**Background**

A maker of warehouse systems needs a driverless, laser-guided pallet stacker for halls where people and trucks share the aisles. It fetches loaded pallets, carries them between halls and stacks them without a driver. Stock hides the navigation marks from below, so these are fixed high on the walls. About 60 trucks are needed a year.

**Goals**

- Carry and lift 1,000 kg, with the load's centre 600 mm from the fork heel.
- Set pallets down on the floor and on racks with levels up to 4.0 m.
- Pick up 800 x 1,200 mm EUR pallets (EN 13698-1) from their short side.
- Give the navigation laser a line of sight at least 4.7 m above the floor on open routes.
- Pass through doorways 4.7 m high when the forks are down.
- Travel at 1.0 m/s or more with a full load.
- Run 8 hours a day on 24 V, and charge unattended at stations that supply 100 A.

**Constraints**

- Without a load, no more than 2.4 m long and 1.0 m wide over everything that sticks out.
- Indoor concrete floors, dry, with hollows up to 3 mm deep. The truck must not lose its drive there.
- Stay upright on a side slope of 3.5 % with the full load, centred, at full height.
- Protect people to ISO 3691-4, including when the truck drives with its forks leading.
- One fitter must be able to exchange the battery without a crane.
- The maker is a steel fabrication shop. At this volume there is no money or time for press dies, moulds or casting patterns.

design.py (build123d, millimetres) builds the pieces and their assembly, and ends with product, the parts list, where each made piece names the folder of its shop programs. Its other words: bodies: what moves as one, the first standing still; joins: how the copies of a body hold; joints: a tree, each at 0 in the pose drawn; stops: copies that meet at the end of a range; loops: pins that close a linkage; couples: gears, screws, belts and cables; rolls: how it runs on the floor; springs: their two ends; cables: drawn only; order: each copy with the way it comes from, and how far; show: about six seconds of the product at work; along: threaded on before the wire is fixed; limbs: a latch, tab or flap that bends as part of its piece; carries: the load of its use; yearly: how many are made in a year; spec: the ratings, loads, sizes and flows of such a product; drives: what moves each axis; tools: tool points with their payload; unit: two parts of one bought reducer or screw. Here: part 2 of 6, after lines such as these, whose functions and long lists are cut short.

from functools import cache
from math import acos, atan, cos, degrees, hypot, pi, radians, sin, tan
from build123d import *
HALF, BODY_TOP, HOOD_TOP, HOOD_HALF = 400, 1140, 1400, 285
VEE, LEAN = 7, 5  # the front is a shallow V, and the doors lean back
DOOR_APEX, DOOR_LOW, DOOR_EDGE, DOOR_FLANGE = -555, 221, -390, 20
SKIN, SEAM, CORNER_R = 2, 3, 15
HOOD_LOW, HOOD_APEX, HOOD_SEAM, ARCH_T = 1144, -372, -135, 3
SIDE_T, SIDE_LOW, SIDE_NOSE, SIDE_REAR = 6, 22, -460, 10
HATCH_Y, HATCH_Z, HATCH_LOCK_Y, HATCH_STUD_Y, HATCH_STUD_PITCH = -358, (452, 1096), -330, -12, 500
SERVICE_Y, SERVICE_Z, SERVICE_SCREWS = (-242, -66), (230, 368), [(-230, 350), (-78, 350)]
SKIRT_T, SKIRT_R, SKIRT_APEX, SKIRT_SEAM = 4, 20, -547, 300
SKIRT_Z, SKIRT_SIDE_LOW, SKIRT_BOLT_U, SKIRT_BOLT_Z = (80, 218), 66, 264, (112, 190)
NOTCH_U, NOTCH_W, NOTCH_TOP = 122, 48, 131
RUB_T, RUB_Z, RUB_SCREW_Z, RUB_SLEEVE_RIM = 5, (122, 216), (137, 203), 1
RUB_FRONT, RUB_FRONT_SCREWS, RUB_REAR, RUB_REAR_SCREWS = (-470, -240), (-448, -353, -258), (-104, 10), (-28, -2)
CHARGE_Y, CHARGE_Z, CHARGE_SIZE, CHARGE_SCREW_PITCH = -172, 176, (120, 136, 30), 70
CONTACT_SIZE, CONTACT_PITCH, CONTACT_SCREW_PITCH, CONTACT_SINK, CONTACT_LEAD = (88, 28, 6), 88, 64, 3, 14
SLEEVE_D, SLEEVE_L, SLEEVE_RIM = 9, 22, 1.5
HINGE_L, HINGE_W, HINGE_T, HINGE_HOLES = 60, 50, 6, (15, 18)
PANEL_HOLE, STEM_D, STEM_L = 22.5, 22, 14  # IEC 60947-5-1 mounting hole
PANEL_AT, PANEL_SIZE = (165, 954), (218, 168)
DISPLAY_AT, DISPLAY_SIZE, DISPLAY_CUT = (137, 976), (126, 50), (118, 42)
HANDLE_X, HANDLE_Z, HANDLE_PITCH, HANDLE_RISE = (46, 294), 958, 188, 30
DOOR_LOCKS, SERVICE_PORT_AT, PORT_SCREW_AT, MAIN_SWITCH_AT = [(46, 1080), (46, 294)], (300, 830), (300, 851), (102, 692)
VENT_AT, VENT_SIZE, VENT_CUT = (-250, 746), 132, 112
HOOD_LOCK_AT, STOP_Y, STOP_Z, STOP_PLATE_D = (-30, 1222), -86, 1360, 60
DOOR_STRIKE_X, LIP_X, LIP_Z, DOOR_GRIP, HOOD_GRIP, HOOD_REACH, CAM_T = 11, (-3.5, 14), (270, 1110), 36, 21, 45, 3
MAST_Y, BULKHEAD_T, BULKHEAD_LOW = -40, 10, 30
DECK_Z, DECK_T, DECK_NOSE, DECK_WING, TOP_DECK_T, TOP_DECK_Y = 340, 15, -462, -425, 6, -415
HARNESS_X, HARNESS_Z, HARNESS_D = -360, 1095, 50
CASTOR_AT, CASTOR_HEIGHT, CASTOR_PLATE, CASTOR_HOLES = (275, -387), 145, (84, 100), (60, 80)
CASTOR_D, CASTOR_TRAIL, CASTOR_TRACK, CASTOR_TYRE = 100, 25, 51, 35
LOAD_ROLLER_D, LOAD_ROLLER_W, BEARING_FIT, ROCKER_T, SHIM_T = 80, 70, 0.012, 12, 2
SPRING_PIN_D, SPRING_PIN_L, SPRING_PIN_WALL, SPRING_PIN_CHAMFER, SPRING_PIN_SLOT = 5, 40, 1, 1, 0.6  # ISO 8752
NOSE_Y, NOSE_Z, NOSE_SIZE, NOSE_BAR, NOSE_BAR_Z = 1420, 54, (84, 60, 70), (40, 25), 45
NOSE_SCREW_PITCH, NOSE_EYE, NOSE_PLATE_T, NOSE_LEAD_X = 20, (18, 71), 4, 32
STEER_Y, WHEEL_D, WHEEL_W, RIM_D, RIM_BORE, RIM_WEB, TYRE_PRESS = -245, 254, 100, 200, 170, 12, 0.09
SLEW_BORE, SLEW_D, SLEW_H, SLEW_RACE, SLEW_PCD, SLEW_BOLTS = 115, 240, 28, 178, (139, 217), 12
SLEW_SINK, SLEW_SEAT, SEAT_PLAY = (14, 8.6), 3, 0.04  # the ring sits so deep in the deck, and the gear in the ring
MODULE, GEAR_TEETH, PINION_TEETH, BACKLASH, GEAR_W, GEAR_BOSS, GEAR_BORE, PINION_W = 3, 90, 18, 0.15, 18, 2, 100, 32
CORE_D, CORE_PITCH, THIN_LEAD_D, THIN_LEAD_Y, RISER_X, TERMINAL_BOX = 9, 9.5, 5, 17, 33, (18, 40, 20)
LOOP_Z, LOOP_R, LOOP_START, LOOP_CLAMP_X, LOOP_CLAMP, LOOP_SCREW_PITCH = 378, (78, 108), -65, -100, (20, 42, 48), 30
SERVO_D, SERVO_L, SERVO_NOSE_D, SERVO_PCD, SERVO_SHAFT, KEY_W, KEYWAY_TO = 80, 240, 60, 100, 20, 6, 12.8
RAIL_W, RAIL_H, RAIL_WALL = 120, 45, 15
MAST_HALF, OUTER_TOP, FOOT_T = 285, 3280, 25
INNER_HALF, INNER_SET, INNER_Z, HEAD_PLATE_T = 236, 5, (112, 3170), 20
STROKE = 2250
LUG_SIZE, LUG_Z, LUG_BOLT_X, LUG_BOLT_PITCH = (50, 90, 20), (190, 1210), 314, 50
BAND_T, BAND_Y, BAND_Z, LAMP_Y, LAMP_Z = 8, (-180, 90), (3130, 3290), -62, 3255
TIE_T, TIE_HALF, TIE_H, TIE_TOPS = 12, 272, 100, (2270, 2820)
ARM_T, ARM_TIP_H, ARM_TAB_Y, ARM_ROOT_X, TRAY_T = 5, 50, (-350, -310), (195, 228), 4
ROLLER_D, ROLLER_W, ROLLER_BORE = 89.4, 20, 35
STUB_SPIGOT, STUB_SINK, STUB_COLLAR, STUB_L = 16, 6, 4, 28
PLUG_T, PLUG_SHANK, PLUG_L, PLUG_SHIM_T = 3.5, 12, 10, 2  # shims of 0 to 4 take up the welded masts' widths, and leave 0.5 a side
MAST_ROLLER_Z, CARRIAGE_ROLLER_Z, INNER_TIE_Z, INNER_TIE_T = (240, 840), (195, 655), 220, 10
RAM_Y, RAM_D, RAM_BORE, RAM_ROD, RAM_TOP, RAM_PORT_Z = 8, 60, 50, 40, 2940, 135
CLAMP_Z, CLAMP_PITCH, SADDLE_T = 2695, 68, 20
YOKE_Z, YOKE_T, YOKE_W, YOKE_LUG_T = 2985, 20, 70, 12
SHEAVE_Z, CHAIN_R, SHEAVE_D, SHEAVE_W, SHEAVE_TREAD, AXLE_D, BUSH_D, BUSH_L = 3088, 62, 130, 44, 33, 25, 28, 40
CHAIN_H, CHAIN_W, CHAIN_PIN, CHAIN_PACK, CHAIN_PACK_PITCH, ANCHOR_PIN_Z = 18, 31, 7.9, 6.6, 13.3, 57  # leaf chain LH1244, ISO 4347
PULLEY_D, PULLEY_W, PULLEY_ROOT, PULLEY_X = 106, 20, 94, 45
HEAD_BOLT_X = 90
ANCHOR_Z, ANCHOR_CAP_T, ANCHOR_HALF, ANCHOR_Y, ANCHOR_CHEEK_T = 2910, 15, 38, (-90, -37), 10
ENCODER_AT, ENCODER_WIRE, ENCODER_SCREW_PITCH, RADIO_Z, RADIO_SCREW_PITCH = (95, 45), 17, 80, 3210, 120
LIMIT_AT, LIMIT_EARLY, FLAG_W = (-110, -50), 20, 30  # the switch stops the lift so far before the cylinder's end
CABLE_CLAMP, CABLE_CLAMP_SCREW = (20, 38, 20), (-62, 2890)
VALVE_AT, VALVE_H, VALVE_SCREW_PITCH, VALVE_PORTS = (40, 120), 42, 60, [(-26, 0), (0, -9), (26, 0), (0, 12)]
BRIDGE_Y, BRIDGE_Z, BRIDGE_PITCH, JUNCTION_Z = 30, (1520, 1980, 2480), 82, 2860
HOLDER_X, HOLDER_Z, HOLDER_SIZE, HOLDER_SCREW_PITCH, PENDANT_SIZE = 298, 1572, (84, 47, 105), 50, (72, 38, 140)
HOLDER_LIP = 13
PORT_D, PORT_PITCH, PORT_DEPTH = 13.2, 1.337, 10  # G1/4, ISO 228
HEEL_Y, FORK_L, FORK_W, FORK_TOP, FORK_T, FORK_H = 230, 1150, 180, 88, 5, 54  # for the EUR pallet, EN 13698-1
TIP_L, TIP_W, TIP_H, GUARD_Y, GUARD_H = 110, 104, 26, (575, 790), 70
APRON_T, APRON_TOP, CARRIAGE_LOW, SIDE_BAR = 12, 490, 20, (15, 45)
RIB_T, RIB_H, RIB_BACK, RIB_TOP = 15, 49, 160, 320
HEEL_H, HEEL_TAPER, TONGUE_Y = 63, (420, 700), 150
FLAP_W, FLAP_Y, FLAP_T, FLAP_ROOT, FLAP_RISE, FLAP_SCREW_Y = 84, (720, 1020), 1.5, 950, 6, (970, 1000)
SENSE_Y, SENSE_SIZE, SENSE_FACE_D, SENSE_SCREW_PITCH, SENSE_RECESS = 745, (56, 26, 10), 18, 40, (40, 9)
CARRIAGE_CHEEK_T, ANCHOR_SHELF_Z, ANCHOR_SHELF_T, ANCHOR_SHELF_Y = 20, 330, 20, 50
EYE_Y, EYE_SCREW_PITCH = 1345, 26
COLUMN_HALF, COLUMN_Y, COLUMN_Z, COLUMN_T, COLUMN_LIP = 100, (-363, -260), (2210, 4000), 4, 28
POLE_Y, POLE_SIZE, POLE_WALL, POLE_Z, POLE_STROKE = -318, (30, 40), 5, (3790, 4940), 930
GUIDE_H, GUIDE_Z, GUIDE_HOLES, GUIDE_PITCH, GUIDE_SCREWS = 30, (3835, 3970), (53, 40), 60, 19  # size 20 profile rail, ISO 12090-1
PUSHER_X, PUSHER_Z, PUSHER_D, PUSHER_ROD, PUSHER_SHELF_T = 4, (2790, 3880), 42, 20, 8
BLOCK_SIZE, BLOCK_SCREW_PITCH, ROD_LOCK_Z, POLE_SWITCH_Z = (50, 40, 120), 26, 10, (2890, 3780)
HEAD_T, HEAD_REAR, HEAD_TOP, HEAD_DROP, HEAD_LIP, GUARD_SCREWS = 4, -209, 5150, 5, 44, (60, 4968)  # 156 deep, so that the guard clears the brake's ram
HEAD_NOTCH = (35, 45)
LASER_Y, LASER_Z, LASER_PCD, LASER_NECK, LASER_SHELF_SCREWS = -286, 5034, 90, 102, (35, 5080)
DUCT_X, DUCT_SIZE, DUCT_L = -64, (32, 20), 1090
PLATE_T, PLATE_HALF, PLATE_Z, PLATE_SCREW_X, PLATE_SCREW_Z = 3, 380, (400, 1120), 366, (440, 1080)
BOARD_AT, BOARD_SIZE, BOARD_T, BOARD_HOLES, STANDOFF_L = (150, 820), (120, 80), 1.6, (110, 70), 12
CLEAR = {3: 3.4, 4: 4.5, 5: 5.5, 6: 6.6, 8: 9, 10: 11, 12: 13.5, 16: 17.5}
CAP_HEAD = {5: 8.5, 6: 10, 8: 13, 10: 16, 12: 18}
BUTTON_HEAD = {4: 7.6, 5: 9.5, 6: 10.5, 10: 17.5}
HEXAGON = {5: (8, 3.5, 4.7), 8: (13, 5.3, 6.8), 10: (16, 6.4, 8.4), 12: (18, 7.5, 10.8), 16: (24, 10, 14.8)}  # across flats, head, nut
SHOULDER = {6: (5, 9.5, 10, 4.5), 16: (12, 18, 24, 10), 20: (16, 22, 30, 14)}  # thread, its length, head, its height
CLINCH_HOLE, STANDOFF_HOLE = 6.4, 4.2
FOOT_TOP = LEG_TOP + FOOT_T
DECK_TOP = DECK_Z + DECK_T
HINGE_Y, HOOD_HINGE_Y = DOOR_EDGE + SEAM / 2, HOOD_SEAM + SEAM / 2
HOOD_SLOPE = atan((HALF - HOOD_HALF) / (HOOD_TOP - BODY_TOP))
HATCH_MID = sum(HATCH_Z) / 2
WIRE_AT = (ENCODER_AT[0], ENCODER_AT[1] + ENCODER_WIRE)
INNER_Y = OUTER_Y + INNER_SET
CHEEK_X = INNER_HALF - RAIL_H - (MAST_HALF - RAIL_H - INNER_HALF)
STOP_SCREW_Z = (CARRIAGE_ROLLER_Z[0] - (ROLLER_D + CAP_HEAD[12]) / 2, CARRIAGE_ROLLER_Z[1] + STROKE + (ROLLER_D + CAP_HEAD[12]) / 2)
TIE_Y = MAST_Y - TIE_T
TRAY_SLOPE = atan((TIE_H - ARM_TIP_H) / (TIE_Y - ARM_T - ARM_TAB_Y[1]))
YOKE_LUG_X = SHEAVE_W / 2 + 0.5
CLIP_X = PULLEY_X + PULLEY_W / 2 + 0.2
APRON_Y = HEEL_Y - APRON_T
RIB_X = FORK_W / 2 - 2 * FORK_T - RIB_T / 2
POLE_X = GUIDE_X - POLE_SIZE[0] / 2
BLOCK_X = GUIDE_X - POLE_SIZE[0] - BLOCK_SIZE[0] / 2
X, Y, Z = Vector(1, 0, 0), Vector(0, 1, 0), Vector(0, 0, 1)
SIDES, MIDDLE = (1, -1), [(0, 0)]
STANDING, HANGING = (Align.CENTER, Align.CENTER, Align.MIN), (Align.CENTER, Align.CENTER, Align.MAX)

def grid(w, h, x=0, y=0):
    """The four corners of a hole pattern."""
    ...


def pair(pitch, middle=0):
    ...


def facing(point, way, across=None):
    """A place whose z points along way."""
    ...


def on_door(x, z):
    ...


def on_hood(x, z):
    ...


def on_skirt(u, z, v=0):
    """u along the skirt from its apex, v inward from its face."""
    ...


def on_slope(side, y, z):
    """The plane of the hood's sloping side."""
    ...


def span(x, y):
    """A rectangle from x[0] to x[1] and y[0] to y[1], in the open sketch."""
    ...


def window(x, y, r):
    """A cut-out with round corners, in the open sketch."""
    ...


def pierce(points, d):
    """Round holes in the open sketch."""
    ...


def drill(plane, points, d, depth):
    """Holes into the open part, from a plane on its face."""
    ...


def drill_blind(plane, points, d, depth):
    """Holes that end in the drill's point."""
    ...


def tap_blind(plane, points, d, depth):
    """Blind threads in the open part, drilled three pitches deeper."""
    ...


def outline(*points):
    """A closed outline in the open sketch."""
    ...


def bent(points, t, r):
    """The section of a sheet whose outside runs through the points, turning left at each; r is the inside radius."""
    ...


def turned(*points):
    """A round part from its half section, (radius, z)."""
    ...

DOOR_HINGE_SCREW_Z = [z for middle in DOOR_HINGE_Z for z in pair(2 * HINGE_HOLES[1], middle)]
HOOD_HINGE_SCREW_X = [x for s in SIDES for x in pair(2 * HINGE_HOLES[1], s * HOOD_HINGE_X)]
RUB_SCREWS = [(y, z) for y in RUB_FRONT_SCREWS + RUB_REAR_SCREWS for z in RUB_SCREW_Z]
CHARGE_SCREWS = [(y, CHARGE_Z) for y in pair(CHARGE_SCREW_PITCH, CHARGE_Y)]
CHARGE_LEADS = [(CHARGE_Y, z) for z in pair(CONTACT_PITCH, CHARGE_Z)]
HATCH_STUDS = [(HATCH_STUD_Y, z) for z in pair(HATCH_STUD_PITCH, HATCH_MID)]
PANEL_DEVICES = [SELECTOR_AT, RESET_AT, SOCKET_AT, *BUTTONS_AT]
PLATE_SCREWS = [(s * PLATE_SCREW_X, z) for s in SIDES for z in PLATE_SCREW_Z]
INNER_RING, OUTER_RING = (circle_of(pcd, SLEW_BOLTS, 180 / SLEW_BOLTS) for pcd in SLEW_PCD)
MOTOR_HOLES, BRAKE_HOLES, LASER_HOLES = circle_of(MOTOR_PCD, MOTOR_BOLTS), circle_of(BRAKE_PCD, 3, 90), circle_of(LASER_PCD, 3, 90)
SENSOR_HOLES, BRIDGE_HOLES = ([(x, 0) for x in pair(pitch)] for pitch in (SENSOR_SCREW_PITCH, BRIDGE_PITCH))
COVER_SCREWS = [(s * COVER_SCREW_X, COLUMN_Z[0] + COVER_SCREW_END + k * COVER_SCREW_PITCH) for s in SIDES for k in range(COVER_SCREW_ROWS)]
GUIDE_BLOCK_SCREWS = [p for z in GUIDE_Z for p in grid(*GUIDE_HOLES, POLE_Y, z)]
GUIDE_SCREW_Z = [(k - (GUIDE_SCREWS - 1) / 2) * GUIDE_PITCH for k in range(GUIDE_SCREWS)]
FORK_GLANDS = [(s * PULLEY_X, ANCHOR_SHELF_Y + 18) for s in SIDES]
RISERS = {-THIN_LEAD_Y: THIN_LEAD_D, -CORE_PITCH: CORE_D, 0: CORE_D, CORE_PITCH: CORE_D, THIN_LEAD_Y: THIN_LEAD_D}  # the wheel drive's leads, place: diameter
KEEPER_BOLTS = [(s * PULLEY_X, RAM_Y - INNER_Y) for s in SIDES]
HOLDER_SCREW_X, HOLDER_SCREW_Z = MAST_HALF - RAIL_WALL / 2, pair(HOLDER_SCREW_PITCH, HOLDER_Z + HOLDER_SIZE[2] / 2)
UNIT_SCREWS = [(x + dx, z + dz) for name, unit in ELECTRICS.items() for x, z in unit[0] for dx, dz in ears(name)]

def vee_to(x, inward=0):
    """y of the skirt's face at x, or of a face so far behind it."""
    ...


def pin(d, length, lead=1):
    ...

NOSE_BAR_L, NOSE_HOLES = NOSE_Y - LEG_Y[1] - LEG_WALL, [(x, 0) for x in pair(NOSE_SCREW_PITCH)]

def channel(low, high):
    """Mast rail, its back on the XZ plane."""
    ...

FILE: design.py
@cache
def make_mast_lug():
    with BuildPart() as part:
        with BuildSketch(Plane.XZ) as lug:
            span((0, LUG_SIZE[0]), pair(LUG_SIZE[1]))
            fillet(lug.vertices().group_by(Axis.X)[-1], 12)
            pierce([(LUG_BOLT_X - MAST_HALF, z) for z in pair(LUG_BOLT_PITCH)], 16)
        extrude(amount=LUG_SIZE[2] / 2, both=True)
    return part.part


@cache
def make_lower_tie():
    """Origin on its top edge."""
    with BuildPart() as part:
        with BuildSketch(Plane.XZ):
            span(pair(2 * TIE_HALF), (-TIE_H, 0))
        extrude(amount=TIE_T)
    return part.part


@cache
def make_upper_tie():
    """With a tab for the cylinder's clamp."""
    clamp = CLAMP_Z - TIE_TOPS[1]
    with BuildPart() as part:
        with BuildSketch(Plane.XZ):
            span(pair(2 * TIE_HALF), (-TIE_H, 0))
            span(pair(CLAMP_PITCH + 44), (clamp - 24, 0))
            pierce([(x, clamp) for x in pair(CLAMP_PITCH)], CLEAR[8])
            pierce([LIMIT_AT], 12)
        extrude(amount=TIE_T)
    return part.part


@cache
def make_saddle():
    """Origin on the cylinder's axis"""
    with BuildPart() as part:
        with BuildSketch():
            span(pair(CLAMP_PITCH + 24), (MAST_Y - RAM_Y, 8 - RAM_D / 2))
            pierce([(0, 0)], RAM_D)
        extrude(amount=SADDLE_T / 2, both=True)
        drill(Plane.XZ.offset(RAM_Y - MAST_Y), [(x, 0) for x in pair(CLAMP_PITCH)], CLEAR[8], RAM_D)
    return part.part


@cache
def make_anchor_cheek():
    """Origin on the upper tie's top edge."""
    rise = ANCHOR_Z - TIE_TOPS[1]
    with BuildPart() as part:
        with BuildSketch(Plane.YZ):
            outline((TIE_Y, -55), (TIE_Y, 0), (MAST_Y, 0), (MAST_Y, rise), (ANCHOR_Y[0], rise), (ANCHOR_Y[0], -10), (TIE_Y - 12, -55))
            pierce([(CABLE_CLAMP_SCREW[0], CABLE_CLAMP_SCREW[1] - TIE_TOPS[1])], 6)
        extrude(amount=ANCHOR_CHEEK_T / 2, both=True)
    return part.part


@cache
def make_anchor_cap():
    with BuildPart() as part:
        with BuildSketch():
            span(pair(2 * ANCHOR_HALF), ANCHOR_Y)
            pierce([(0, RAM_Y - CHAIN_R)], CLEAR[16])
        extrude(amount=ANCHOR_CAP_T)
    return part.part


@cache
def make_right_arm():
    """Side of a column bracket; origin on its top edge."""
    with BuildPart() as part:
        with BuildSketch():
            add(bent([(ARM_ROOT_X[1], TIE_Y), (ARM_ROOT_X[0], TIE_Y), (COLUMN_HALF, ARM_TAB_Y[1]), (COLUMN_HALF, ARM_TAB_Y[0])], ARM_T, ARM_T))
        extrude(amount=TIE_H, dir=-Z)
        tip = Vector(COLUMN_HALF, ARM_TAB_Y[1])
        web = Vector(ARM_ROOT_X[0], TIE_Y) - tip
        with BuildSketch(Plane(origin=tip, x_dir=web, z_dir=web.cross(Z))):
            outline((-ARM_TIP_H, -ARM_TIP_H), (ARM_T, -ARM_TIP_H), (web.length - 3 * ARM_T, -TIE_H), (-ARM_TIP_H, -TIE_H))
        extrude(amount=ARM_TIP_H, both=True, mode=Mode.SUBTRACT)
    return part.part


@cache
def make_left_arm():
    with BuildPart() as part:
        add(mirror(make_right_arm(), about=Plane.YZ, mode=Mode.PRIVATE))
    return part.part


def tray_place(top):
    """The sloping floor of a column bracket, from the column's back."""
    return Location((0, COLUMN_Y[1], top - ARM_TIP_H + 4 - (COLUMN_Y[1] - ARM_TAB_Y[1]) * tan(TRAY_SLOPE)), (-degrees(TRAY_SLOPE), 0, 0))


VALVE_HOLES = [(x, VALVE_AT[1]) for x in pair(VALVE_SCREW_PITCH, VALVE_AT[0])]


@cache
def make_bracket_floor():
    spread = (ARM_ROOT_X[0] - COLUMN_HALF) / (TIE_Y - ARM_TAB_Y[1])
    depth = TIE_Y - COLUMN_Y[1] - TRAY_T * sin(TRAY_SLOPE)
    narrow = COLUMN_HALF + (COLUMN_Y[1] - ARM_TAB_Y[1]) * spread
    wide, length = narrow + depth * spread, depth / cos(TRAY_SLOPE)
    with BuildPart() as part:
        with BuildSketch():
            outline((-narrow, 0), (narrow, 0), (wide, length), (-wide, length))
            pierce(VALVE_HOLES, CLEAR[6])
            pierce([(-125, 160)], 24)
        extrude(amount=TRAY_T)
    return part.part


@cache
def make_top_band():
    half = MAST_HALF + BAND_T
    with BuildPart() as part:
        with BuildSketch(Plane.XY.offset(BAND_Z[0])):
            add(bent([(-half, BAND_Y[1]), (-half, BAND_Y[0]), (half, BAND_Y[0]), (half, BAND_Y[1])], BAND_T, 10))
        extrude(amount=BAND_Z[1] - BAND_Z[0])
        drill(Plane.YZ.offset(half), [(LAMP_Y, LAMP_Z)], PANEL_HOLE, 2 * half)
        drill(Plane.XZ.offset(-BAND_Y[0]), [(x, RADIO_Z) for x in pair(RADIO_SCREW_PITCH)], 6, BAND_T)
    return part.part


@cache
def make_column():
    front, back = COLUMN_Y
    lip = COLUMN_HALF - COLUMN_LIP
    with BuildPart() as part:
        with BuildSketch(Plane.XY.offset(COLUMN_Z[0])):
            add(bent([(lip, front), (COLUMN_HALF, front), (COLUMN_HALF, back), (-COLUMN_HALF, back), (-COLUMN_HALF, front), (-lip, front)], COLUMN_T, COLUMN_T))
        extrude(amount=COLUMN_Z[1] - COLUMN_Z[0])
        drill(Plane.XZ.offset(-front), COVER_SCREWS, 4, COLUMN_T)
        flank = Plane.YZ.offset(COLUMN_HALF)
        drill(flank, GUIDE_BLOCK_SCREWS, CLEAR[6], COLUMN_T)
        drill(flank, [(POLE_Y, z) for z in pair(45, sum(GUIDE_Z) / 2)], 11, COLUMN_T)  # for the grease gun
        drill(Plane.XZ.offset(COLUMN_T - back), [(POLE_X, z) for z in POLE_SWITCH_Z], 12, COLUMN_T)
    return part.part


@cache
def make_column_cover():
    with BuildPart() as part:
        with BuildSketch(Plane.XZ):
            span(pair(2 * COLUMN_HALF), COLUMN_Z)
            pierce(COVER_SCREWS, CLEAR[4])
        extrude(amount=SKIN)
    return part.part


@cache
def make_cylinder_shelf():
    """Origin on the pole cylinder's axis"""
    with BuildPart() as part:
        with BuildSketch() as shelf:
            span(pair(52), (-26, COLUMN_Y[1] - COLUMN_T - POLE_Y))
            fillet(shelf.vertices().group_by(Axis.Y)[0], 10)
            pierce([(0, 0)], CLEAR[10])
        extrude(amount=-PUSHER_SHELF_T)
    return part.part


@cache
def make_pendant_holder():
    """The pendant drops in behind its two lips; origin on the rail's face, under the pendant."""
    w, d, h = HOLDER_SIZE
    with BuildPart() as part:
        with BuildSketch(Plane.XY.offset(SKIN * 3)):
            add(bent([(w / 2 - HOLDER_LIP, -d), (w / 2, -d), (w / 2, 0), (-w / 2, 0), (-w / 2, -d), (HOLDER_LIP - w / 2, -d)], SKIN, SKIN))
        extrude(amount=h - SKIN * 3)
        with BuildSketch(Plane.YZ):
            add(bent([(2 * SKIN - d, -SKIN), (0, -SKIN), (0, h)], SKIN, SKIN))
        extrude(amount=w / 2 - 4 * SKIN, both=True)
        with BuildSketch():  # the lead passes here
            with Locations((0, -d)):
                SlotOverall(50, 16, rotation=90)
        extrude(amount=-SKIN, mode=Mode.SUBTRACT)
        drill(Plane.XZ.offset(SKIN), [(HOLDER_SCREW_X - HOLDER_X, z - HOLDER_Z) for z in HOLDER_SCREW_Z], CLEAR[5], SKIN)
    return part.part


# ---------------------------------------------------------------- inner mast

def inner_rail(side):
    """The stub axles' holes are blind, and leave whole the web on which the carriage's thrust plugs run."""
    with BuildPart() as part:
        add(channel(*INNER_Z))
        drill(Plane.XZ, [(0, z) for z in STOP_SCREW_Z], 12, RAIL_WALL)
        drill_blind(Plane.XZ, [(-side * INNER_SET, z) for z in MAST_ROLLER_Z], STUB_SPIGOT, STUB_SINK + 1)
    return part.part


@cache
def make_right_inner_rail():
    return inner_rail(1)


@cache
def make_left_inner_rail():
    return inner_rail(-1)


@cache
def make_head_plate():
    with BuildPart() as part:
        with BuildSketch():
            RectangleRounded(2 * INNER_HALF, RAIL_W, 3)
            pierce(KEEPER_BOLTS, 10)  # these keep the cables on their pulleys
            pierce([(HEAD_BOLT_X, 0)], 12)
        extrude(amount=HEAD_PLATE_T)
    return part.part


@cache
def make_inner_tie():
    """Its flag comes before the limit switch at the top of the lift"""
    with BuildPart() as part:
        with BuildSketch(Plane.XZ):
            Rectangle(2 * (INNER_HALF - RAIL_H), TIE_H)
            span(pair(FLAG_W, LIMIT_AT[0]), (0, TIE_TOPS[1] + LIMIT_AT[1] - STROKE + LIMIT_EARLY - INNER_TIE_Z))
        extrude(amount=-INNER_TIE_T)
    return part.part


@cache
def make_yoke_lug():
    """Origin on the sheave's axis."""
    with BuildPart() as part:
        with BuildSketch(Plane.YZ):
            span(pair(YOKE_W), (YOKE_Z + YOKE_T - SHEAVE_Z, INNER_Z[1] - SHEAVE_Z))
            pierce([(0, 0)], AXLE_D)
        extrude(amount=YOKE_LUG_T / 2, both=True)
        drill(Plane.XZ.offset(YOKE_W / 2), [(0, 0)], 6, YOKE_W / 2)
    return part.part


@cache
def make_yoke_base():
    with BuildPart() as part:
        with BuildSketch():
            RectangleRounded(2 * (YOKE_LUG_X + YOKE_LUG_T + 6), YOKE_W, 3)
            pierce([(0, 0)], CLEAR[12])
        extrude(amount=YOKE_T)
    return part.part


@cache
def make_sheave_axle():
    """Grooves to DIN 471."""
    with BuildPart() as part:
        add(pin(AXLE_D - 0.05, 2 * (CLIP_X + 5)))
        with BuildSketch(Plane.XZ):
            for s in SIDES:
                span((23.9 / 2, AXLE_D), (s * CLIP_X, s * (CLIP_X + 1.3)))
        revolve(axis=Axis.Z, mode=Mode.SUBTRACT)
    return part.part


@cache
def make_chain_sheave():
    """Tread for a leaf chain LH1244, ISO 4347, which asks 32.3 between the flanges."""
    with BuildPart() as part:
        Cylinder(SHEAVE_D / 2, SHEAVE_W)
        Hole(BUSH_D / 2)
        chamfer(part.edges().filter_by(GeomType.CIRCLE), 1)
        with BuildSketch(Plane.XZ):
            span((CHAIN_R - CHAIN_H / 2, SHEAVE_D), pair(SHEAVE_TREAD))
        revolve(axis=Axis.Z, mode=Mode.SUBTRACT)
    return part.part


@cache
def make_cable_pulley():
    with BuildPart() as part:
        Cylinder(PULLEY_D / 2, PULLEY_W)
        Hole(AXLE_D / 2 + 0.05)
        chamfer(part.edges().filter_by(GeomType.CIRCLE), 1)
        with BuildSketch(Plane.XZ):
            span((PULLEY_ROOT / 2, PULLEY_D), pair(PULLEY_W / 2))
        revolve(axis=Axis.Z, mode=Mode.SUBTRACT)
    return part.part


@cache
def make_stub_axle():
    """Origin under the collar; groove to DIN 471"""
    spigot, seat, groove = STUB_SPIGOT / 2 - 0.05, ROLLER_BORE / 2 - 0.01, STUB_COLLAR + ROLLER_W
    with BuildPart() as part:
        with BuildSketch(Plane.XZ):
            outline((0, -STUB_SINK), (spigot - 1, -STUB_SINK), (spigot, 1 - STUB_SINK), (spigot, 0), (22, 0), (22, STUB_COLLAR), (seat, STUB_COLLAR), (seat, groove),
                    (16.5, groove), (16.5, groove + 1.6), (seat, groove + 1.6), (seat, STUB_L - 1), (seat - 1, STUB_L), (PLUG_SHANK / 2, STUB_L), (PLUG_SHANK / 2, STUB_L - PLUG_L - 2), (0, STUB_L - PLUG_L - 2))
        revolve(axis=Axis.Z)
    return part.part


@cache
def make_thrust_plug():
    """Takes the side thrust against the rail's web, which also keeps it in; shims set its play"""
    shank = PLUG_SHANK / 2 + 0.05
    return turned((0, -PLUG_L), (shank - 0.5, -PLUG_L), (shank, 0.5 - PLUG_L), (shank, 0), (12, 0), (12, PLUG_T - 0.7), (11.3, PLUG_T), (0, PLUG_T))


# ---------------------------------------------------------------- carriage

@cache
def make_apron():
    with BuildPart() as part:
        with BuildSketch(Plane.XZ):
            span(pair(2 * MAST_HALF), (FORK_TOP, APRON_TOP))
            window(pair(150), (FORK_TOP + 70, ANCHOR_SHELF_Z - 40), 20)
        extrude(amount=APRON_T)
    return part.part


@cache
def make_side_bar():
    with BuildPart() as part:
        with BuildSketch(Plane.YZ):
            span((-SIDE_BAR[1], 0), (CARRIAGE_LOW, APRON_TOP))
        extrude(amount=SIDE_BAR[0] / 2, both=True)
    return part.part


@cache
def make_carriage_cheek():
    low, high = CARRIAGE_ROLLER_Z
    with BuildPart() as part:
        with BuildSketch(Plane.YZ) as cheek:
            front = INNER_Y - 35
            outline((front, low - 35), (INNER_Y + 40, low - 35), (APRON_Y, FOOT_TOP + 10), (APRON_Y, APRON_TOP - 10), (INNER_Y + 35, high + 35), (front, high + 35))
            fillet(cheek.vertices().group_by(Axis.X)[0], 30)
            pierce([(INNER_Y, z) for z in CARRIAGE_ROLLER_Z], STUB_SPIGOT)
        extrude(amount=CARRIAGE_CHEEK_T / 2, both=True)
    return part.part


@cache
def make_anchor_shelf():
    with BuildPart() as part:
        with BuildSketch():
            span(pair(2 * (CHEEK_X - CARRIAGE_CHEEK_T)), (ANCHOR_SHELF_Y, APRON_Y))
            pierce([(0, RAM_Y + CHAIN_R)], CLEAR[16])
            pierce(FORK_GLANDS, 16)
            pierce([WIRE_AT], 6)  # for the stud on the encoder's wire
        extrude(amount=ANCHOR_SHELF_T)
    return part.part


@cache
def make_fork():
    """Of S355 in its cold-forming grade MC, which bends to one thickness. Origin on the top face, under the mast's middle."""
    half, end, flat = FORK_W / 2, HEEL_Y + FORK_L, FORK_W / 2 - 2 * FORK_T
    start, tip = Vector(flat, end - TIP_L), Vector(TIP_W / 2 - 2 * FORK_T, end)
    way, length = (tip - start).normalized(), (tip - start).length - FORK_T
    with BuildPart() as flange:  # the tapering side of the tip
        with BuildSketch(Plane(origin=tip, x_dir=way.cross(Z), z_dir=-way)):
            add(bent([(2 * FORK_T, -FORK_H), (2 * FORK_T, 0), (-FORK_T, 0)], FORK_T, FORK_T))
        extrude(amount=length)
        with BuildSketch(Plane(origin=tip, x_dir=way, z_dir=way.cross(Z))):
            outline((0, -TIP_H), (0, -FORK_H), (-length, -FORK_H))
        extrude(amount=2 * FORK_T, mode=Mode.SUBTRACT)
    with BuildPart() as part:
        with BuildSketch(Plane.XZ.offset(-start.Y)):
            add(bent([(half, -GUARD_H), (half, 0), (-half, 0), (-half, -GUARD_H)], FORK_T, FORK_T))
        extrude(amount=start.Y - APRON_Y)
        with BuildSketch(Plane.YZ):  # the sides run deeper beside the pallet switch
            outline((APRON_Y, -FORK_H), (GUARD_Y[0], -FORK_H), (GUARD_Y[0] + 70, -GUARD_H), (APRON_Y, -GUARD_H))
            outline((end, -FORK_H), (GUARD_Y[1] + 16, -FORK_H), (GUARD_Y[1], -GUARD_H), (end, -GUARD_H))
        extrude(amount=half, both=True, mode=Mode.SUBTRACT)
        with BuildSketch():
            outline((-start.X, start.Y), (start.X, start.Y), (tip.X, tip.Y), (-tip.X, tip.Y))
        extrude(amount=-FORK_T)
        add([flange.part, flange.part.mirror(Plane.YZ)])
        with BuildSketch():  # the top runs on under the apron, and is welded between the ribs
            span(pair(2 * RIB_X - RIB_T - 0.4), (TONGUE_Y, APRON_Y))
        extrude(amount=-FORK_T)
        drill(Plane.XY, [(0, SENSE_Y)], SENSE_FACE_D + 2, FORK_T)
        drill(Plane.XY, FLAP_SCREWS, 5, FORK_T)
        with Locations(*FORK_SCREWS):
            CounterSinkHole(CLEAR[5] / 2, 5.7, counter_sink_angle=90)
    return part.part


SENSE_HOLES, EYE_HOLES = ([(x, 0) for x in pair(pitch)] for pitch in (SENSE_SCREW_PITCH, EYE_SCREW_PITCH))
FORK_SCREWS = [(x, SENSE_Y) for x, _ in SENSE_HOLES] + [(x, EYE_Y) for x, _ in EYE_HOLES]
FLAP_SCREWS = [(0, y) for y in FLAP_SCREW_Y]


@cache
def make_pallet_flap():
    """The middle cross board of a EUR pallet, 528 to 673 from the heel, presses it flat onto the pallet switch; origin as the fork's."""
    with BuildPart() as part:
        with BuildSketch(Plane.YZ):
            add(bent([(FLAP_Y[0], FLAP_RISE), (FLAP_ROOT, 0), (FLAP_Y[1], 0)], FLAP_T, 4 * FLAP_T))
        extrude(amount=FLAP_W / 2, both=True)
        drill(Plane.XY.offset(FLAP_T), FLAP_SCREWS, CLEAR[5], FLAP_T)
    return part.part


@cache
def make_fork_rib():
    """Deepest at the heel, where 1,000 kg give 86 MPa"""
    top, end = FORK_TOP - FORK_T, HEEL_Y + FORK_L - TIP_L - 10
    with BuildPart() as part:
        with BuildSketch(Plane.YZ) as rib:
            outline((RIB_BACK - 20, top - HEEL_H), (HEEL_TAPER[0], top - HEEL_H), (HEEL_TAPER[1], top - RIB_H), (end - 300, top - RIB_H), (end, top - 20), (end, top),
                    (APRON_Y, top), (APRON_Y, RIB_TOP), (APRON_Y - 25, RIB_TOP), (RIB_BACK - 20, top + 30))
            fillet(rib.vertices().group_by(Axis.X)[0], 15)
            pierce([(APRON_Y, top)], 14)  # rounds the inside corner
            pierce([(SENSE_Y, top)], 20)  # for the pallet switch's lead
        extrude(amount=RIB_T / 2, both=True)
    return part.part


# ---------------------------------------------------------------- pole and scanner head

@cache
def make_pole():
    """Origin at its middle."""
    with BuildPart() as part:
        with BuildSketch():
            RectangleRounded(*POLE_SIZE, POLE_WALL + 1)
            RectangleRounded(POLE_SIZE[0] - 2 * POLE_WALL, POLE_SIZE[1] - 2 * POLE_WALL, 1, mode=Mode.SUBTRACT)
        extrude(amount=(POLE_Z[1] - POLE_Z[0]) / 2, both=True)
        drill(Plane.YZ.offset(POLE_SIZE[0] / 2), [(0, z) for z in GUIDE_SCREW_Z], 5, POLE_WALL)
    return part.part


BLOCK_HOLES = [(x, 0) for x in pair(BLOCK_SCREW_PITCH)]


@cache
def make_rod_block():
    """Origin on its top face."""
    with BuildPart() as part:
        Box(*BLOCK_SIZE, align=HANGING)
        tap_blind(Plane.XY, BLOCK_HOLES, 8, 16)
        tap_blind(Plane(facing((PUSHER_X - BLOCK_X, 0, -BLOCK_SIZE[2]), -Z)), [(0, 0)], 12, 22)
        drill(Plane.XZ.offset(BLOCK_SIZE[1] / 2), [(PUSHER_X - BLOCK_X, ROD_LOCK_Z - BLOCK_SIZE[2])], 6, BLOCK_SIZE[1] / 2)
    return part.part


@cache
def make_head_bracket():
    """Origin on the pole's top."""
    front, rear, half, top = COLUMN_Y[0] - SKIN, HEAD_REAR - SKIN, COLUMN_HALF - 2 * SKIN - 0.5, HEAD_TOP - POLE_Z[1]
    with BuildPart() as part:
        with BuildSketch(Plane.YZ):
            add(bent([(front, top), (front, 0), (rear, 0), (rear, HEAD_LIP)], HEAD_T, HEAD_T))
        extrude(amount=half, both=True)
        with BuildSketch(Plane.XZ.offset(-front)):
            span((half - HEAD_NOTCH[0], half), (top - HEAD_NOTCH[1], top))
        extrude(amount=-HEAD_T, mode=Mode.SUBTRACT)
        base = Plane.XY.offset(HEAD_T)
        drill(base, [(BLOCK_X + x, POLE_Y) for x, _ in BLOCK_HOLES], CLEAR[8], HEAD_T)
        drill(base, [(DUCT_X, POLE_Y)], 12, HEAD_T)
        drill(Plane.XZ.offset(-front), [(s * LASER_SHELF_SCREWS[0], LASER_SHELF_SCREWS[1] - POLE_Z[1]) for s in SIDES], CLEAR[5], HEAD_T)
        drill(Plane.XZ.offset(HEAD_T - rear), [(s * GUARD_SCREWS[0], GUARD_SCREWS[1] - POLE_Z[1]) for s in SIDES], 4, HEAD_T)
    return part.part


@cache
def make_head_guard():
    """Origin on the pole's top."""
    front = COLUMN_Y[0] - SKIN
    with BuildPart() as part:
        with BuildSketch(Plane.XY.offset(-HEAD_DROP)):
            add(bent([(COLUMN_HALF, front), (COLUMN_HALF, HEAD_REAR), (-COLUMN_HALF, HEAD_REAR), (-COLUMN_HALF, front)], SKIN, SKIN))
        extrude(amount=HEAD_TOP - POLE_Z[1] + HEAD_DROP)
        drill(Plane.XZ.offset(SKIN - HEAD_REAR), [(s * GUARD_SCREWS[0], GUARD_SCREWS[1] - POLE_Z[1]) for s in SIDES], CLEAR[4], SKIN)
    return part.part


@cache
def make_laser_shelf():
    """Origin under the navigation scanner."""
    front, screws = COLUMN_Y[0] - SKIN + HEAD_T - LASER_Y, LASER_SHELF_SCREWS[1] - LASER_Z
    with BuildPart() as part:
        with BuildSketch(Plane.YZ):
            add(bent([(front, screws + 20), (front, -HEAD_T), (60, -HEAD_T)], HEAD_T, HEAD_T))
        extrude(amount=55, both=True)
        drill(Plane.XY, LASER_HOLES, CLEAR[5], HEAD_T)
        drill(Plane.XY, [(0, 0)], 30, HEAD_T)
        drill(Plane.XZ.offset(-front), [(s * LASER_SHELF_SCREWS[0], screws) for s in SIDES], CLINCH_HOLE, HEAD_T)
    return part.part


@cache
def make_cable_duct():
    """Leads the scanner's cable down into the column."""
    with BuildPart() as part:
        with BuildSketch():
            RectangleRounded(*DUCT_SIZE, SKIN + 1)
            RectangleRounded(DUCT_SIZE[0] - 2 * SKIN, DUCT_SIZE[1] - 2 * SKIN, 1, mode=Mode.SUBTRACT)
        extrude(amount=-DUCT_L)
    return part.part


# ---------------------------------------------------------------- covers

@cache
def door_blank():
    """The right door before its holes: front, rounded return and an edge folded in at the seam."""
    inner, height = SEAM / 2, BODY_TOP - DOOR_LOW
    at_seam, at_corner = on_door(inner, DOOR_LOW).origin.Y, on_door(HALF, DOOR_LOW).origin.Y
    with BuildPart() as form:
        with BuildSketch(Plane.XY.offset(DOOR_LOW)):
            outline((inner, at_seam), (HALF, at_corner), (HALF, DOOR_EDGE + 20), (inner + 10, DOOR_APEX + DOOR_FLANGE), (inner, DOOR_APEX + DOOR_FLANGE))
        extrude(amount=height / cos(radians(LEAN)), dir=(0, sin(radians(LEAN)), cos(radians(LEAN))))
        upright = lambda x: form.edges().filter_by(lambda e: e.length > height and abs(e.center().X - x) < 0.01).sort_by(Axis.Y)[0]
        fillet(upright(HALF), CORNER_R)
        fillet(upright(inner), 2 * SKIN)
        split(bisect_by=Plane.XZ.offset(-DOOR_EDGE), keep=Keep.TOP)
    skin = form.faces().filter_by(lambda f: f.normal_at().Y < 0.01 and abs(f.normal_at().Z) < 0.5)
    return Solid.thicken(Shell(skin), -SKIN)


def door(side):
    """A door with the holes for its hinges' clinch nuts."""
    with BuildPart() as part:
        add(door_blank())
        drill(Plane.YZ.offset(HALF), [(HINGE_Y - HINGE_HOLES[0], z) for z in DOOR_HINGE_SCREW_Z], CLINCH_HOLE, SKIN)
    return part.part if side > 0 else part.part.mirror(Plane.YZ)


@cache
def make_right_door():
    with BuildPart() as part:
        add(door(1))
        for at in PANEL_DEVICES + DOOR_LOCKS + [SERVICE_PORT_AT, MAIN_SWITCH_AT]:
            drill(on_door(*at), [(0, 0)], PANEL_HOLE, SKIN + 1)
        drill(on_door(*PORT_SCREW_AT), MIDDLE, CLEAR[5], SKIN + 1)
        for x in HANDLE_X:
            drill(on_door(x, HANDLE_Z), [(0, y) for y in pair(HANDLE_PITCH)], CLEAR[5], SKIN + 1)
        with Locations(on_door(*DISPLAY_AT)):
            Box(*DISPLAY_CUT, 3 * SKIN, mode=Mode.SUBTRACT)
    return part.part


@cache
def make_left_door():
    with BuildPart() as part:
        add(door(-1))
        with Locations(on_door(*VENT_AT)):
            Box(VENT_CUT, VENT_CUT, 3 * SKIN, mode=Mode.SUBTRACT)
    return part.part


@cache
def make_door_lip():
    """Reaches behind the right door, which so holds the left one shut"""
    with BuildPart() as part:
        with BuildSketch(Plane.XZ):
            span(LIP_X, [z - DOOR_LOW for z in LIP_Z])
        extrude(amount=-SKIN)
    return part.part

@cache
def make_display_panel():
    """Held by the buttons that pass through it."""
    here = lambda at: tuple(on_door(*PANEL_AT).to_local_coords(on_door(*at).origin))[:2]
    with BuildPart() as part:
        with BuildSketch():
            RectangleRounded(*PANEL_SIZE, 4)
            pierce([here(at) for at in PANEL_DEVICES], PANEL_HOLE)
            with Locations(here(DISPLAY_AT)):
                Rectangle(DISPLAY_CUT[0] + 2, DISPLAY_CUT[1] + 2, mode=Mode.SUBTRACT)
        extrude(amount=SKIN)
    return part.part


@cache
def hood_form():
    """The outside of the hood's lid."""
    with BuildPart() as form:
        with BuildSketch(Plane.XY.offset(HOOD_LOW)):
            span(pair(2 * HALF), (DOOR_APEX, HOOD_SEAM))
        extrude(amount=HOOD_TOP - HOOD_LOW)
        for s in SIDES:
            split(bisect_by=on_hood(s * HOOD_HALF, HOOD_TOP), keep=Keep.BOTTOM)
            split(bisect_by=on_slope(s, 0, HOOD_TOP), keep=Keep.BOTTOM)
        fillet(form.edges().filter_by(lambda e: HOOD_LOW + 1 < e.center().Z < HOOD_TOP - 1 and e.center().Y < HOOD_SEAM - 1), CORNER_R)
    return form.part


@cache
def make_hood_band():
    """The four sloping facets of the lid, from one blank."""
    facets = hood_form().faces().filter_by(lambda f: 0.1 < f.normal_at().Z < 0.9)
    with BuildPart() as part:
        add(Solid.thicken(Shell(facets), -SKIN))
        drill(on_hood(*HOOD_LOCK_AT), [(0, 0)], PANEL_HOLE, SKIN + 1)
    return part.part


@cache
def make_hood_top():
    """Welded into the band and ground flush; origin on its top face."""
    edge = SKIN * cos(HOOD_SLOPE) + 0.1
    half, apex = HOOD_HALF - edge, HOOD_APEX + edge + 0.1
    with BuildPart() as part:
        with BuildSketch() as top:
            corner = apex + half * tan(radians(VEE))
            outline((-half, HOOD_SEAM), (-half, corner), (0, apex), (half, corner), (half, HOOD_SEAM))
            fillet(top.vertices().filter_by(lambda v: v.Y < HOOD_SEAM - 1), CORNER_R + 1)
            pierce([(x, HOOD_HINGE_Y - HINGE_HOLES[0]) for x in HOOD_HINGE_SCREW_X], CLINCH_HOLE)
        extrude(amount=-SKIN)
    return part.part


@cache
def make_battery_hatch():
    """Origin on the side plate's face, at half height."""
    rear = SIDE_REAR + 2 * SKIN + 1
    with BuildPart() as part:
        with BuildSketch():
            add(bent([(SKIN, HATCH_Y), (SKIN, rear), (-10, rear)], SKIN, SKIN))
        extrude(amount=(HATCH_Z[1] - HATCH_Z[0]) / 2, both=True)
        face = Plane.YZ.offset(SKIN)
        drill(face, [(HATCH_LOCK_Y, 0)], PANEL_HOLE, SKIN)
        drill(face, [(y, z - HATCH_MID) for y, z in HATCH_STUDS], 5, SKIN)
    return part.part


@cache
def make_service_hatch():
    with BuildPart() as part:
        with BuildSketch(Plane.YZ):
            span(SERVICE_Y, SERVICE_Z)
            pierce(SERVICE_SCREWS, CLEAR[5])
        extrude(amount=SKIN / 2, both=True)
    return part.part


@cache
def make_front_skirt():
    end = on_skirt(SKIRT_SEAM - 0.5, 0).origin
    with BuildPart() as part:
        with BuildSketch(Plane.XY.offset(SKIRT_Z[0])):
            add(bent([(-end.X, end.Y), (0, SKIRT_APEX), (end.X, end.Y)], SKIRT_T, SKIRT_R))
        extrude(amount=SKIRT_Z[1] - SKIRT_Z[0])
        with Locations(on_skirt(NOTCH_U, SKIRT_Z[0])):
            Box(NOTCH_W, 2 * (NOTCH_TOP - SKIRT_Z[0]), 3 * SKIRT_T, mode=Mode.SUBTRACT)
        for s in SIDES:
            drill(on_skirt(s * SKIRT_BOLT_U, 0), [(0, z) for z in SKIRT_BOLT_Z], CLEAR[10], SKIRT_T)
    return part.part


@cache
def side_skirt():
    start, out = on_skirt(SKIRT_SEAM + 0.5, 0).origin, HALF + SKIRT_T
    with BuildPart() as part:
        with BuildSketch(Plane.XY.offset(SKIRT_Z[0])):
            add(bent([(start.X, start.Y), (out, vee_to(out)), (out, SIDE_REAR)], SKIRT_T, SKIRT_R))
        extrude(amount=SKIRT_Z[1] - SKIRT_Z[0])
        with BuildSketch(Plane.YZ.offset(HALF)):
            span((SIDE_NOSE, SIDE_REAR), (SKIRT_SIDE_LOW, SKIRT_Z[0]))
        extrude(amount=SKIRT_T)
        drill(Plane.YZ.offset(out), RUB_SCREWS, CLEAR[6], SKIRT_T)
    return part.part


@cache
def make_right_skirt():
    with BuildPart() as part:
        add(side_skirt())
        face = Plane.YZ.offset(HALF + SKIRT_T)
        drill(face, CHARGE_SCREWS, CLEAR[6], SKIRT_T)
        drill(face, CHARGE_LEADS, CONTACT_LEAD + 4, SKIRT_T)
    return part.part


@cache
def make_left_skirt():
    with BuildPart() as part:
        add(mirror(side_skirt(), about=Plane.YZ, mode=Mode.PRIVATE))
    return part.part


def rubbing_plate(ends, screws):
    with BuildPart() as part:
        with BuildSketch(Plane.YZ):
            span(ends, RUB_Z)
            pierce([(y, z) for y in screws for z in RUB_SCREW_Z], SLEEVE_D + 0.2)
        extrude(amount=RUB_T / 2, both=True)
    return part.part


@cache
def make_front_rubbing_plate():
    return rubbing_plate(RUB_FRONT, RUB_FRONT_SCREWS)


@cache
def make_rear_rubbing_plate():
    return rubbing_plate(RUB_REAR, RUB_REAR_SCREWS)


CONTACT_HOLES = [(x, 0) for x in pair(CONTACT_SCREW_PITCH)]
BLOCK_SINK = CHARGE_SIZE[2] - SLEEVE_L


@cache
def make_charging_block():
    w, h, t = CHARGE_SIZE
    face, rows = Plane.XY.offset(t), pair(CONTACT_PITCH)
    with BuildPart() as part:
        with BuildSketch():
            RectangleRounded(w, h, 8)
        extrude(amount=t)
        chamfer(part.edges().group_by(Axis.Z)[-1], 2)
        with BuildSketch(face):
            with Locations(*[(0, y) for y in rows]):
                RectangleRounded(CONTACT_SIZE[0] + 0.6, CONTACT_SIZE[1] + 0.6, 6)
        extrude(amount=-CONTACT_SINK, mode=Mode.SUBTRACT)
        drill(face, [(0, y) for y in rows], CONTACT_LEAD, t)
        drill(face, [(x, y) for x, _ in CONTACT_HOLES for y in rows], 6, t)
        with Locations(*[(x, 0, t) for x in pair(CHARGE_SCREW_PITCH)]):
            CounterBoreHole(SLEEVE_D / 2, 6, BLOCK_SINK)
    return part.part


@cache
def make_charging_contact():
    """Its lead is brazed to its back"""
    with BuildPart() as part:
        with BuildSketch():
            RectangleRounded(*CONTACT_SIZE[:2], 6)
        extrude(amount=CONTACT_SIZE[2])
        with Locations(*[(*p, CONTACT_SIZE[2]) for p in CONTACT_HOLES]):
            CounterSinkHole(CLEAR[6] / 2, 6.8, counter_sink_angle=90)
    return part.part


@cache
def make_electrical_plate():
    with BuildPart() as part:
        with BuildSketch(Plane.XZ):
            span(pair(2 * PLATE_HALF), PLATE_Z)
            window(pair(SERVO_D + 30), (DECK_Z, DECK_TOP + SERVO_L + 30), 20)
            window(pair(130), (PLATE_Z[1] - 58, BODY_TOP + 20), 15)
            pierce(PLATE_SCREWS, CLEAR[6])
            pierce(UNIT_SCREWS, CLINCH_HOLE)
            pierce(grid(*BOARD_HOLES, *BOARD_AT), STANDOFF_HOLE)
        extrude(amount=PLATE_T)
    return part.part


@cache
def make_output_board():
    """Switches valves, lamps, horn and fan for the vehicle computer"""
    with BuildPart() as part:
        with BuildSketch():
            Rectangle(*BOARD_SIZE)
            pierce(grid(*BOARD_HOLES), 3.2)
        extrude(amount=BOARD_T)
    return part.part


# ---------------------------------------------------------------- standard parts

def socket(z, across, depth):
    """A hexagon socket in the open part."""
    with Locations((0, 0, z)):
        add(hexagon(across, -depth), mode=Mode.SUBTRACT)


def hexagon(across, height):
    with BuildPart() as part:
        with BuildSketch():
            RegularPolygon(across / 2, 6, major_radius=False)
        extrude(amount=height)
    return part.part


def shank(d, length):
    """The half section of a screw from its tip to its head."""
    return (0, -length), (0.4 * d, -length), (d / 2, 0.1 * d - length), (d / 2, 0)


@cache
def make_cap_screw(d, length):
    r = CAP_HEAD[d] / 2
    with BuildPart() as part:
        add(turned(*shank(d, length), (r, 0), (r, 0.9 * d), (r - 0.1 * d, d), (0, d)))
        socket(d, 0.8 * d, 0.55 * d)
    return part.part


@cache
def make_button_screw(d, length):
    r, h = BUTTON_HEAD[d] / 2, 0.55 * d
    with BuildPart() as part:
        with BuildSketch(Plane.XZ):
            with BuildLine():
                Polyline((0.4 * r, h), (0, h), *shank(d, length), (r, 0), (r, 0.15 * h))
                RadiusArc((r, 0.15 * h), (0.4 * r, h), -1.2 * r)
            make_face()
        revolve(axis=Axis.Z)
        socket(h, 0.6 * d, 0.3 * d)
    return part.part


@cache
def make_sunk_screw(d, length):
    with BuildPart() as part:
        add(turned(*shank(d, length)[:3], (d / 2, -0.62 * d), (1.12 * d, 0), (0, 0)))
        socket(0, 0.6 * d, 0.4 * d)
    return part.part


@cache
def make_hexagon_bolt(d, length):
    with BuildPart() as part:
        add(turned(*shank(d, length), (0, 0)))
        add(hexagon(*HEXAGON[d][:2]))
    return part.part


@cache
def make_nut(d):
    with BuildPart() as part:
        add(hexagon(HEXAGON[d][0], HEXAGON[d][2]))
        Hole(d / 2)
    return part.part


@cache
def make_ring(bore, outside, height):
    """A washer, shim, bush, standoff or bearing ring."""
    with BuildPart() as part:
        Cylinder(outside / 2, height, align=STANDING)
        Hole(bore / 2)
    return part.part


@cache
def make_set_screw():
    with BuildPart() as part:
        add(turned(*shank(6, 20), (0, 0)))
        socket(0, 3, 3.5)
    return part.part


@cache
def make_pan_screw():
    return turned(*shank(3, 6), (2.8, 0), (2.8, 1.1), (1.6, 2.4), (0, 2.4))


@cache
def make_clinch_nut():
    return turned((2.5, -0.9), (CLINCH_HOLE / 2, -0.9), (CLINCH_HOLE / 2, 0), (4.35, 0), (4.35, 2), (2.5, 2))


@cache
def make_stud():
    return turned((0, 0), (2.5, 0), (2.5, 15.4), (1.9, 16), (0, 16))


@cache
def make_circlip(groove, width, t):
    with BuildPart() as part:
        with BuildSketch():
            Circle(groove / 2 + width)
            Circle(groove / 2, mode=Mode.SUBTRACT)
            with Locations((0, -groove / 2)):
                Rectangle(4.5, 4 * width, mode=Mode.SUBTRACT)
        extrude(amount=t)
    return part.part


@cache
def make_sleeve(length, rim):
    """Takes a screw's clamping force off the plastic round it."""
    r, top = SLEEVE_D / 2 - 0.03, length + rim
    return turned((3.2, 0), (r, 0), (r, length), (5.9, length), (5.9, top), (3.2, top))


@cache
def make_shoulder_screw(d, length):
    """ISO 7379; origin on the end of its shoulder."""
    r, (thread, thread_l, head, head_h) = d / 2 - 0.02, SHOULDER[d]
    with BuildPart() as part:
        add(turned(*shank(thread, thread_l), (r, 0), (r, length), (head / 2, length), (head / 2, length + head_h), (0, length + head_h)))
        socket(length + head_h, d / 2, 0.4 * d)
    return part.part


@cache
def make_hose_fitting():
    """Origin on the port's face."""
    with BuildPart() as part:
        add(turned(*shank(PORT_D, PORT_DEPTH - 1), (6, 0), (6, 8), (8, 8), (8, 24), (0, 24)))
        add(hexagon(19, 6))
    return part.part


BANJO_HOSE = (-44, 0, 9)


@cache
def make_banjo_fitting():
    """Origin on the port's face"""
    with BuildPart() as part:
        add(turned(*shank(PORT_D, PORT_DEPTH - 1), (10, 0), (10, 18), (0, 18)))
        add(Pos(0, 0, 18) * hexagon(19, 6))
        boss(15, -BANJO_HOSE[0] - 5, facing(BANJO_HOSE, X))
    return part.part


@cache
def make_gland(thread, across, height, bore):
    with BuildPart() as part:
        add(turned((0, -8), (thread / 2, -8), (thread / 2, 0), (0.475 * thread, 0), (0.475 * thread, 5.5), (0.56 * across, 5.5), (0.56 * across, height - 5), (0.4 * across, height), (0, height)))
        add(hexagon(across, 3.5))
        Hole(bore / 2)
    return part.part


@cache
def make_grommet(t):
    """For the round cable passages, in a plate t thick."""
    r = HARNESS_D / 2
    return turned((r - 3, -t - 2), (r + 1.5, -t - 2), (r + 1.5, -t), (r, -t), (r, 0), (r + 4, 0), (r + 4, 3), (r - 3, 3))


@cache
def make_entry_grommet():
    """Grips the wheel drive's leads in the ring gear's bore; origin on the gear's spigot"""
    r = GEAR_BORE / 2
    with BuildPart() as part:
        add(turned((0, -10), (r + 0.04, -10), (r + 0.04, 0), (r + 5, 0), (r + 5, 2), (0, 2)))
        for y, d in RISERS.items():
            drill(Plane.XY.offset(2), [(RISER_X, y)], d, 12)
    return part.part


@cache
def make_loop_clamp():
    """Holds the fixed end of the wheel drive's leads"""
    with BuildPart() as part:
        block(LOOP_CLAMP, r=3)
        drill(Plane.XY.offset(LOOP_CLAMP[2]), [(0, y) for y in pair(LOOP_SCREW_PITCH)], CLEAR[6], LOOP_CLAMP[2])
        for dz, d in RISERS.items():
            drill(Plane.YZ.offset(LOOP_CLAMP[0] / 2), [(0, LOOP_Z + dz - DECK_TOP)], d, LOOP_CLAMP[0])
    return part.part


@cache
def make_duct_bush():
    with BuildPart() as part:
        block((*DUCT_SIZE, -3), r=SKIN + 1)
        block((DUCT_SIZE[0] - 2 * SKIN + 0.08, DUCT_SIZE[1] - 2 * SKIN + 0.08, 12), r=1)
        Hole(5)
    return part.part


@cache
def make_cable_clamp():
    """Origin under its screw."""
    t, length, w = CABLE_CLAMP
    cable_at = RAM_Y - PULLEY_ROOT / 2 - 4 - CABLE_CLAMP_SCREW[0]
    with BuildPart() as part:
        block((length, w, t), (cable_at + 8 - length / 2, 0, 0), 3)
        drill(Plane.XY.offset(t), MIDDLE, CLEAR[6], t)
        drill(Plane.XZ.offset(w / 2), [(cable_at, t / 2)], 8, w)
    return part.part


@cache
def make_hose_bridge():
    with BuildPart() as part:
        block((BRIDGE_PITCH + 16, 24, 4), r=3)
        block((BRIDGE_PITCH - 14, 24, 28), r=3)
        block((BRIDGE_PITCH - 24, 24, 24), mode=Mode.SUBTRACT)
        drill(Plane.XY.offset(4), BRIDGE_HOLES, CLEAR[5], 4)
    return part.part


@cache
def make_junction_box():
    with BuildPart() as part:
        block((BRIDGE_PITCH + 16, 24, 4), r=3)
        block((BRIDGE_PITCH - 14, 90, 30), r=5)
        drill(Plane.XY.offset(4), BRIDGE_HOLES, CLEAR[5], 4)
    return part.part


@cache
def make_lead_grommet():
    bore, seat = 5.6, CONTACT_LEAD / 2
    return turned((bore, -3), (seat + 4, -3), (seat + 4, 0), (seat, 0), (seat, SIDE_T), (seat + 1.5, SIDE_T), (seat + 1.5, SIDE_T + SKIRT_T - 0.5), (bore, SIDE_T + SKIRT_T - 0.5))


@cache
def make_key():
    """DIN 6885 A, about the shaft's axis."""
    with BuildPart() as part:
        with BuildSketch(Plane.YZ.offset(SERVO_SHAFT / 2 - 3.5)):
            SlotOverall(PINION_W - 4, KEY_W - 0.03, rotation=90)
        extrude(amount=KEY_W)
    return part.part


def block(size, at=(0, 0, 0), r=0, mode=Mode.ADD):
    """A box that stands on a point of the open part, its upright edges rounded."""
    with BuildPart() as piece:
        with BuildSketch():
            RectangleRounded(*size[:2], r) if r else Rectangle(*size[:2])
        extrude(amount=size[2])
    add(Pos(*at) * piece.part, mode=mode)


def boss(d, height, *places):
    """Round bosses that stand on places of the open part."""
    with Locations(*places):
        Cylinder(d / 2, height, align=STANDING)


UNDERSIDE = Plane(origin=(0, 0, 0), x_dir=X, z_dir=-Z)


# ---------------------------------------------------------------- bought: running gear

@cache
def make_load_roller():
    with BuildPart() as part:
        Cylinder(LOAD_ROLLER_D / 2, LOAD_ROLLER_W)
        fillet(part.edges().filter_by(GeomType.CIRCLE), 3)
        Hole(20)
        for s in SIDES:
            drill(Plane(facing((0, 0, s * LOAD_ROLLER_W / 2), s * Z)), [(0, 0)], 47 - BEARING_FIT, 14)
    return part.part


@cache
def make_spring_pin_pin():
    with BuildPart() as pin:
        with Locations((0, 0, -SPRING_PIN_L / 2)):
            Cylinder(SPRING_PIN_D / 2, SPRING_PIN_L)
            chamfer(pin.edges().filter_by(GeomType.CIRCLE), SPRING_PIN_CHAMFER, 0.5 * SPRING_PIN_WALL)
            Cylinder(SPRING_PIN_D / 2 - SPRING_PIN_WALL, SPRING_PIN_L, mode=Mode.SUBTRACT)
        with Locations((0, -SPRING_PIN_D / 2, -SPRING_PIN_L / 2)):
            Box(SPRING_PIN_SLOT, SPRING_PIN_D, SPRING_PIN_L, mode=Mode.SUBTRACT)
    return pin.part


@cache
def make_nose_plate():
    """The back of the leg's safety bumper; origin on the nose bar's face."""
    with BuildPart() as part:
        with BuildSketch():
            RectangleRounded(*NOSE_SIZE[:2], 8)
            pierce([(0, NOSE_EYE[1] - NOSE_Z)], NOSE_EYE[0])
            pierce([(x, NOSE_BAR_Z - NOSE_Z) for x, _ in NOSE_HOLES], CLEAR[6])
        extrude(amount=NOSE_PLATE_T)
    return part.part


@cache
def make_leg_nose():
    """The bumper's foam"""
    with BuildPart() as part:
        with BuildSketch(Plane.XY.offset(NOSE_PLATE_T)):
            RectangleRounded(*NOSE_SIZE[:2], 8)
        extrude(amount=NOSE_SIZE[2] - NOSE_PLATE_T)
        fillet(part.edges().group_by(Axis.Z)[-1], 3)
        front = Plane.XY.offset(NOSE_SIZE[2])
        drill(front, [(0, NOSE_EYE[1] - NOSE_Z)], NOSE_EYE[0], NOSE_SIZE[2])
        drill(front, [(x, NOSE_BAR_Z - NOSE_Z) for x, _ in NOSE_HOLES], CAP_HEAD[6] + 2, NOSE_SIZE[2])
    return part.part


@cache
def make_castor_plate():
    with BuildPart() as part:
        block((*CASTOR_PLATE, -8), r=8)
        add(turned((0, -8), (35, -8), (35, -18), (15, -18), (15, -22), (20, -22), (20, -26), (0, -26)))
        drill(Plane.XY, grid(*CASTOR_HOLES), 8, 8)
    return part.part


@cache
def make_castor_fork():
    axle, leg = CASTOR_D / 2 - CASTOR_HEIGHT, CASTOR_TRACK - CASTOR_TYRE - 0.4
    with BuildPart() as part:
        add(turned((0, -26.1), (20.1, -26.1), (20.1, -21.9), (15.1, -21.9), (15.1, -18.1), (38, -18.1), (38, -32), (0, -32)))
        with BuildSketch(Plane.YZ):
            outline((-32, -32), (CASTOR_TRAIL - 18, axle), (CASTOR_TRAIL + 18, axle), (34, -32))
            with Locations((CASTOR_TRAIL, axle)):
                Circle(18)
        extrude(amount=leg / 2, both=True)
        for s in SIDES:
            reach = (CASTOR_TRACK + CASTOR_TYRE) / 2
            add(facing((0, CASTOR_TRAIL, axle), s * X) * turned((0, 0), (7.5, 0), (7.5, reach - 3.9), (13, reach - 3.9), (13, reach), (0, reach)))
    return part.part


@cache
def make_castor_wheel():
    with BuildPart() as part:
        Cylinder(CASTOR_D / 2, CASTOR_TYRE)
        fillet(part.edges().filter_by(GeomType.CIRCLE), 4)
        Hole(7.55)
        drill(Plane.XY.offset(CASTOR_TYRE / 2), [(0, 0)], CASTOR_D - 30, 4)
    return part.part


@cache
def make_slewing_outer_ring():
    race, rim, mid = SLEW_RACE / 2 + 0.05, SLEW_D / 2, SLEW_H / 2
    with BuildPart() as part:
        add(turned((race, 0), (rim, 0), (rim, SLEW_H - 0.6), (rim - 0.6, SLEW_H), (race, SLEW_H), (race, mid + 8), (race + 8, mid), (race, mid - 8)))
        drill(Plane.XY.offset(SLEW_H), OUTER_RING, CLEAR[8], SLEW_H)
        drill(UNDERSIDE, OUTER_RING, *SLEW_SINK)
    return part.part


@cache
def make_slewing_inner_ring():
    race, mid = SLEW_RACE / 2 - 0.05, SLEW_H / 2
    with BuildPart() as part:
        add(turned((SLEW_BORE / 2, 0), (race, 0), (race, mid - 8), (race + 8, mid), (race, mid + 8), (race, SLEW_H), (SLEW_BORE / 2, SLEW_H)))
        drill(Plane.XY.offset(SLEW_H), INNER_RING, 8, SLEW_H)
    return part.part


HUB_FACE = RIM_WEB - WHEEL_W / 2
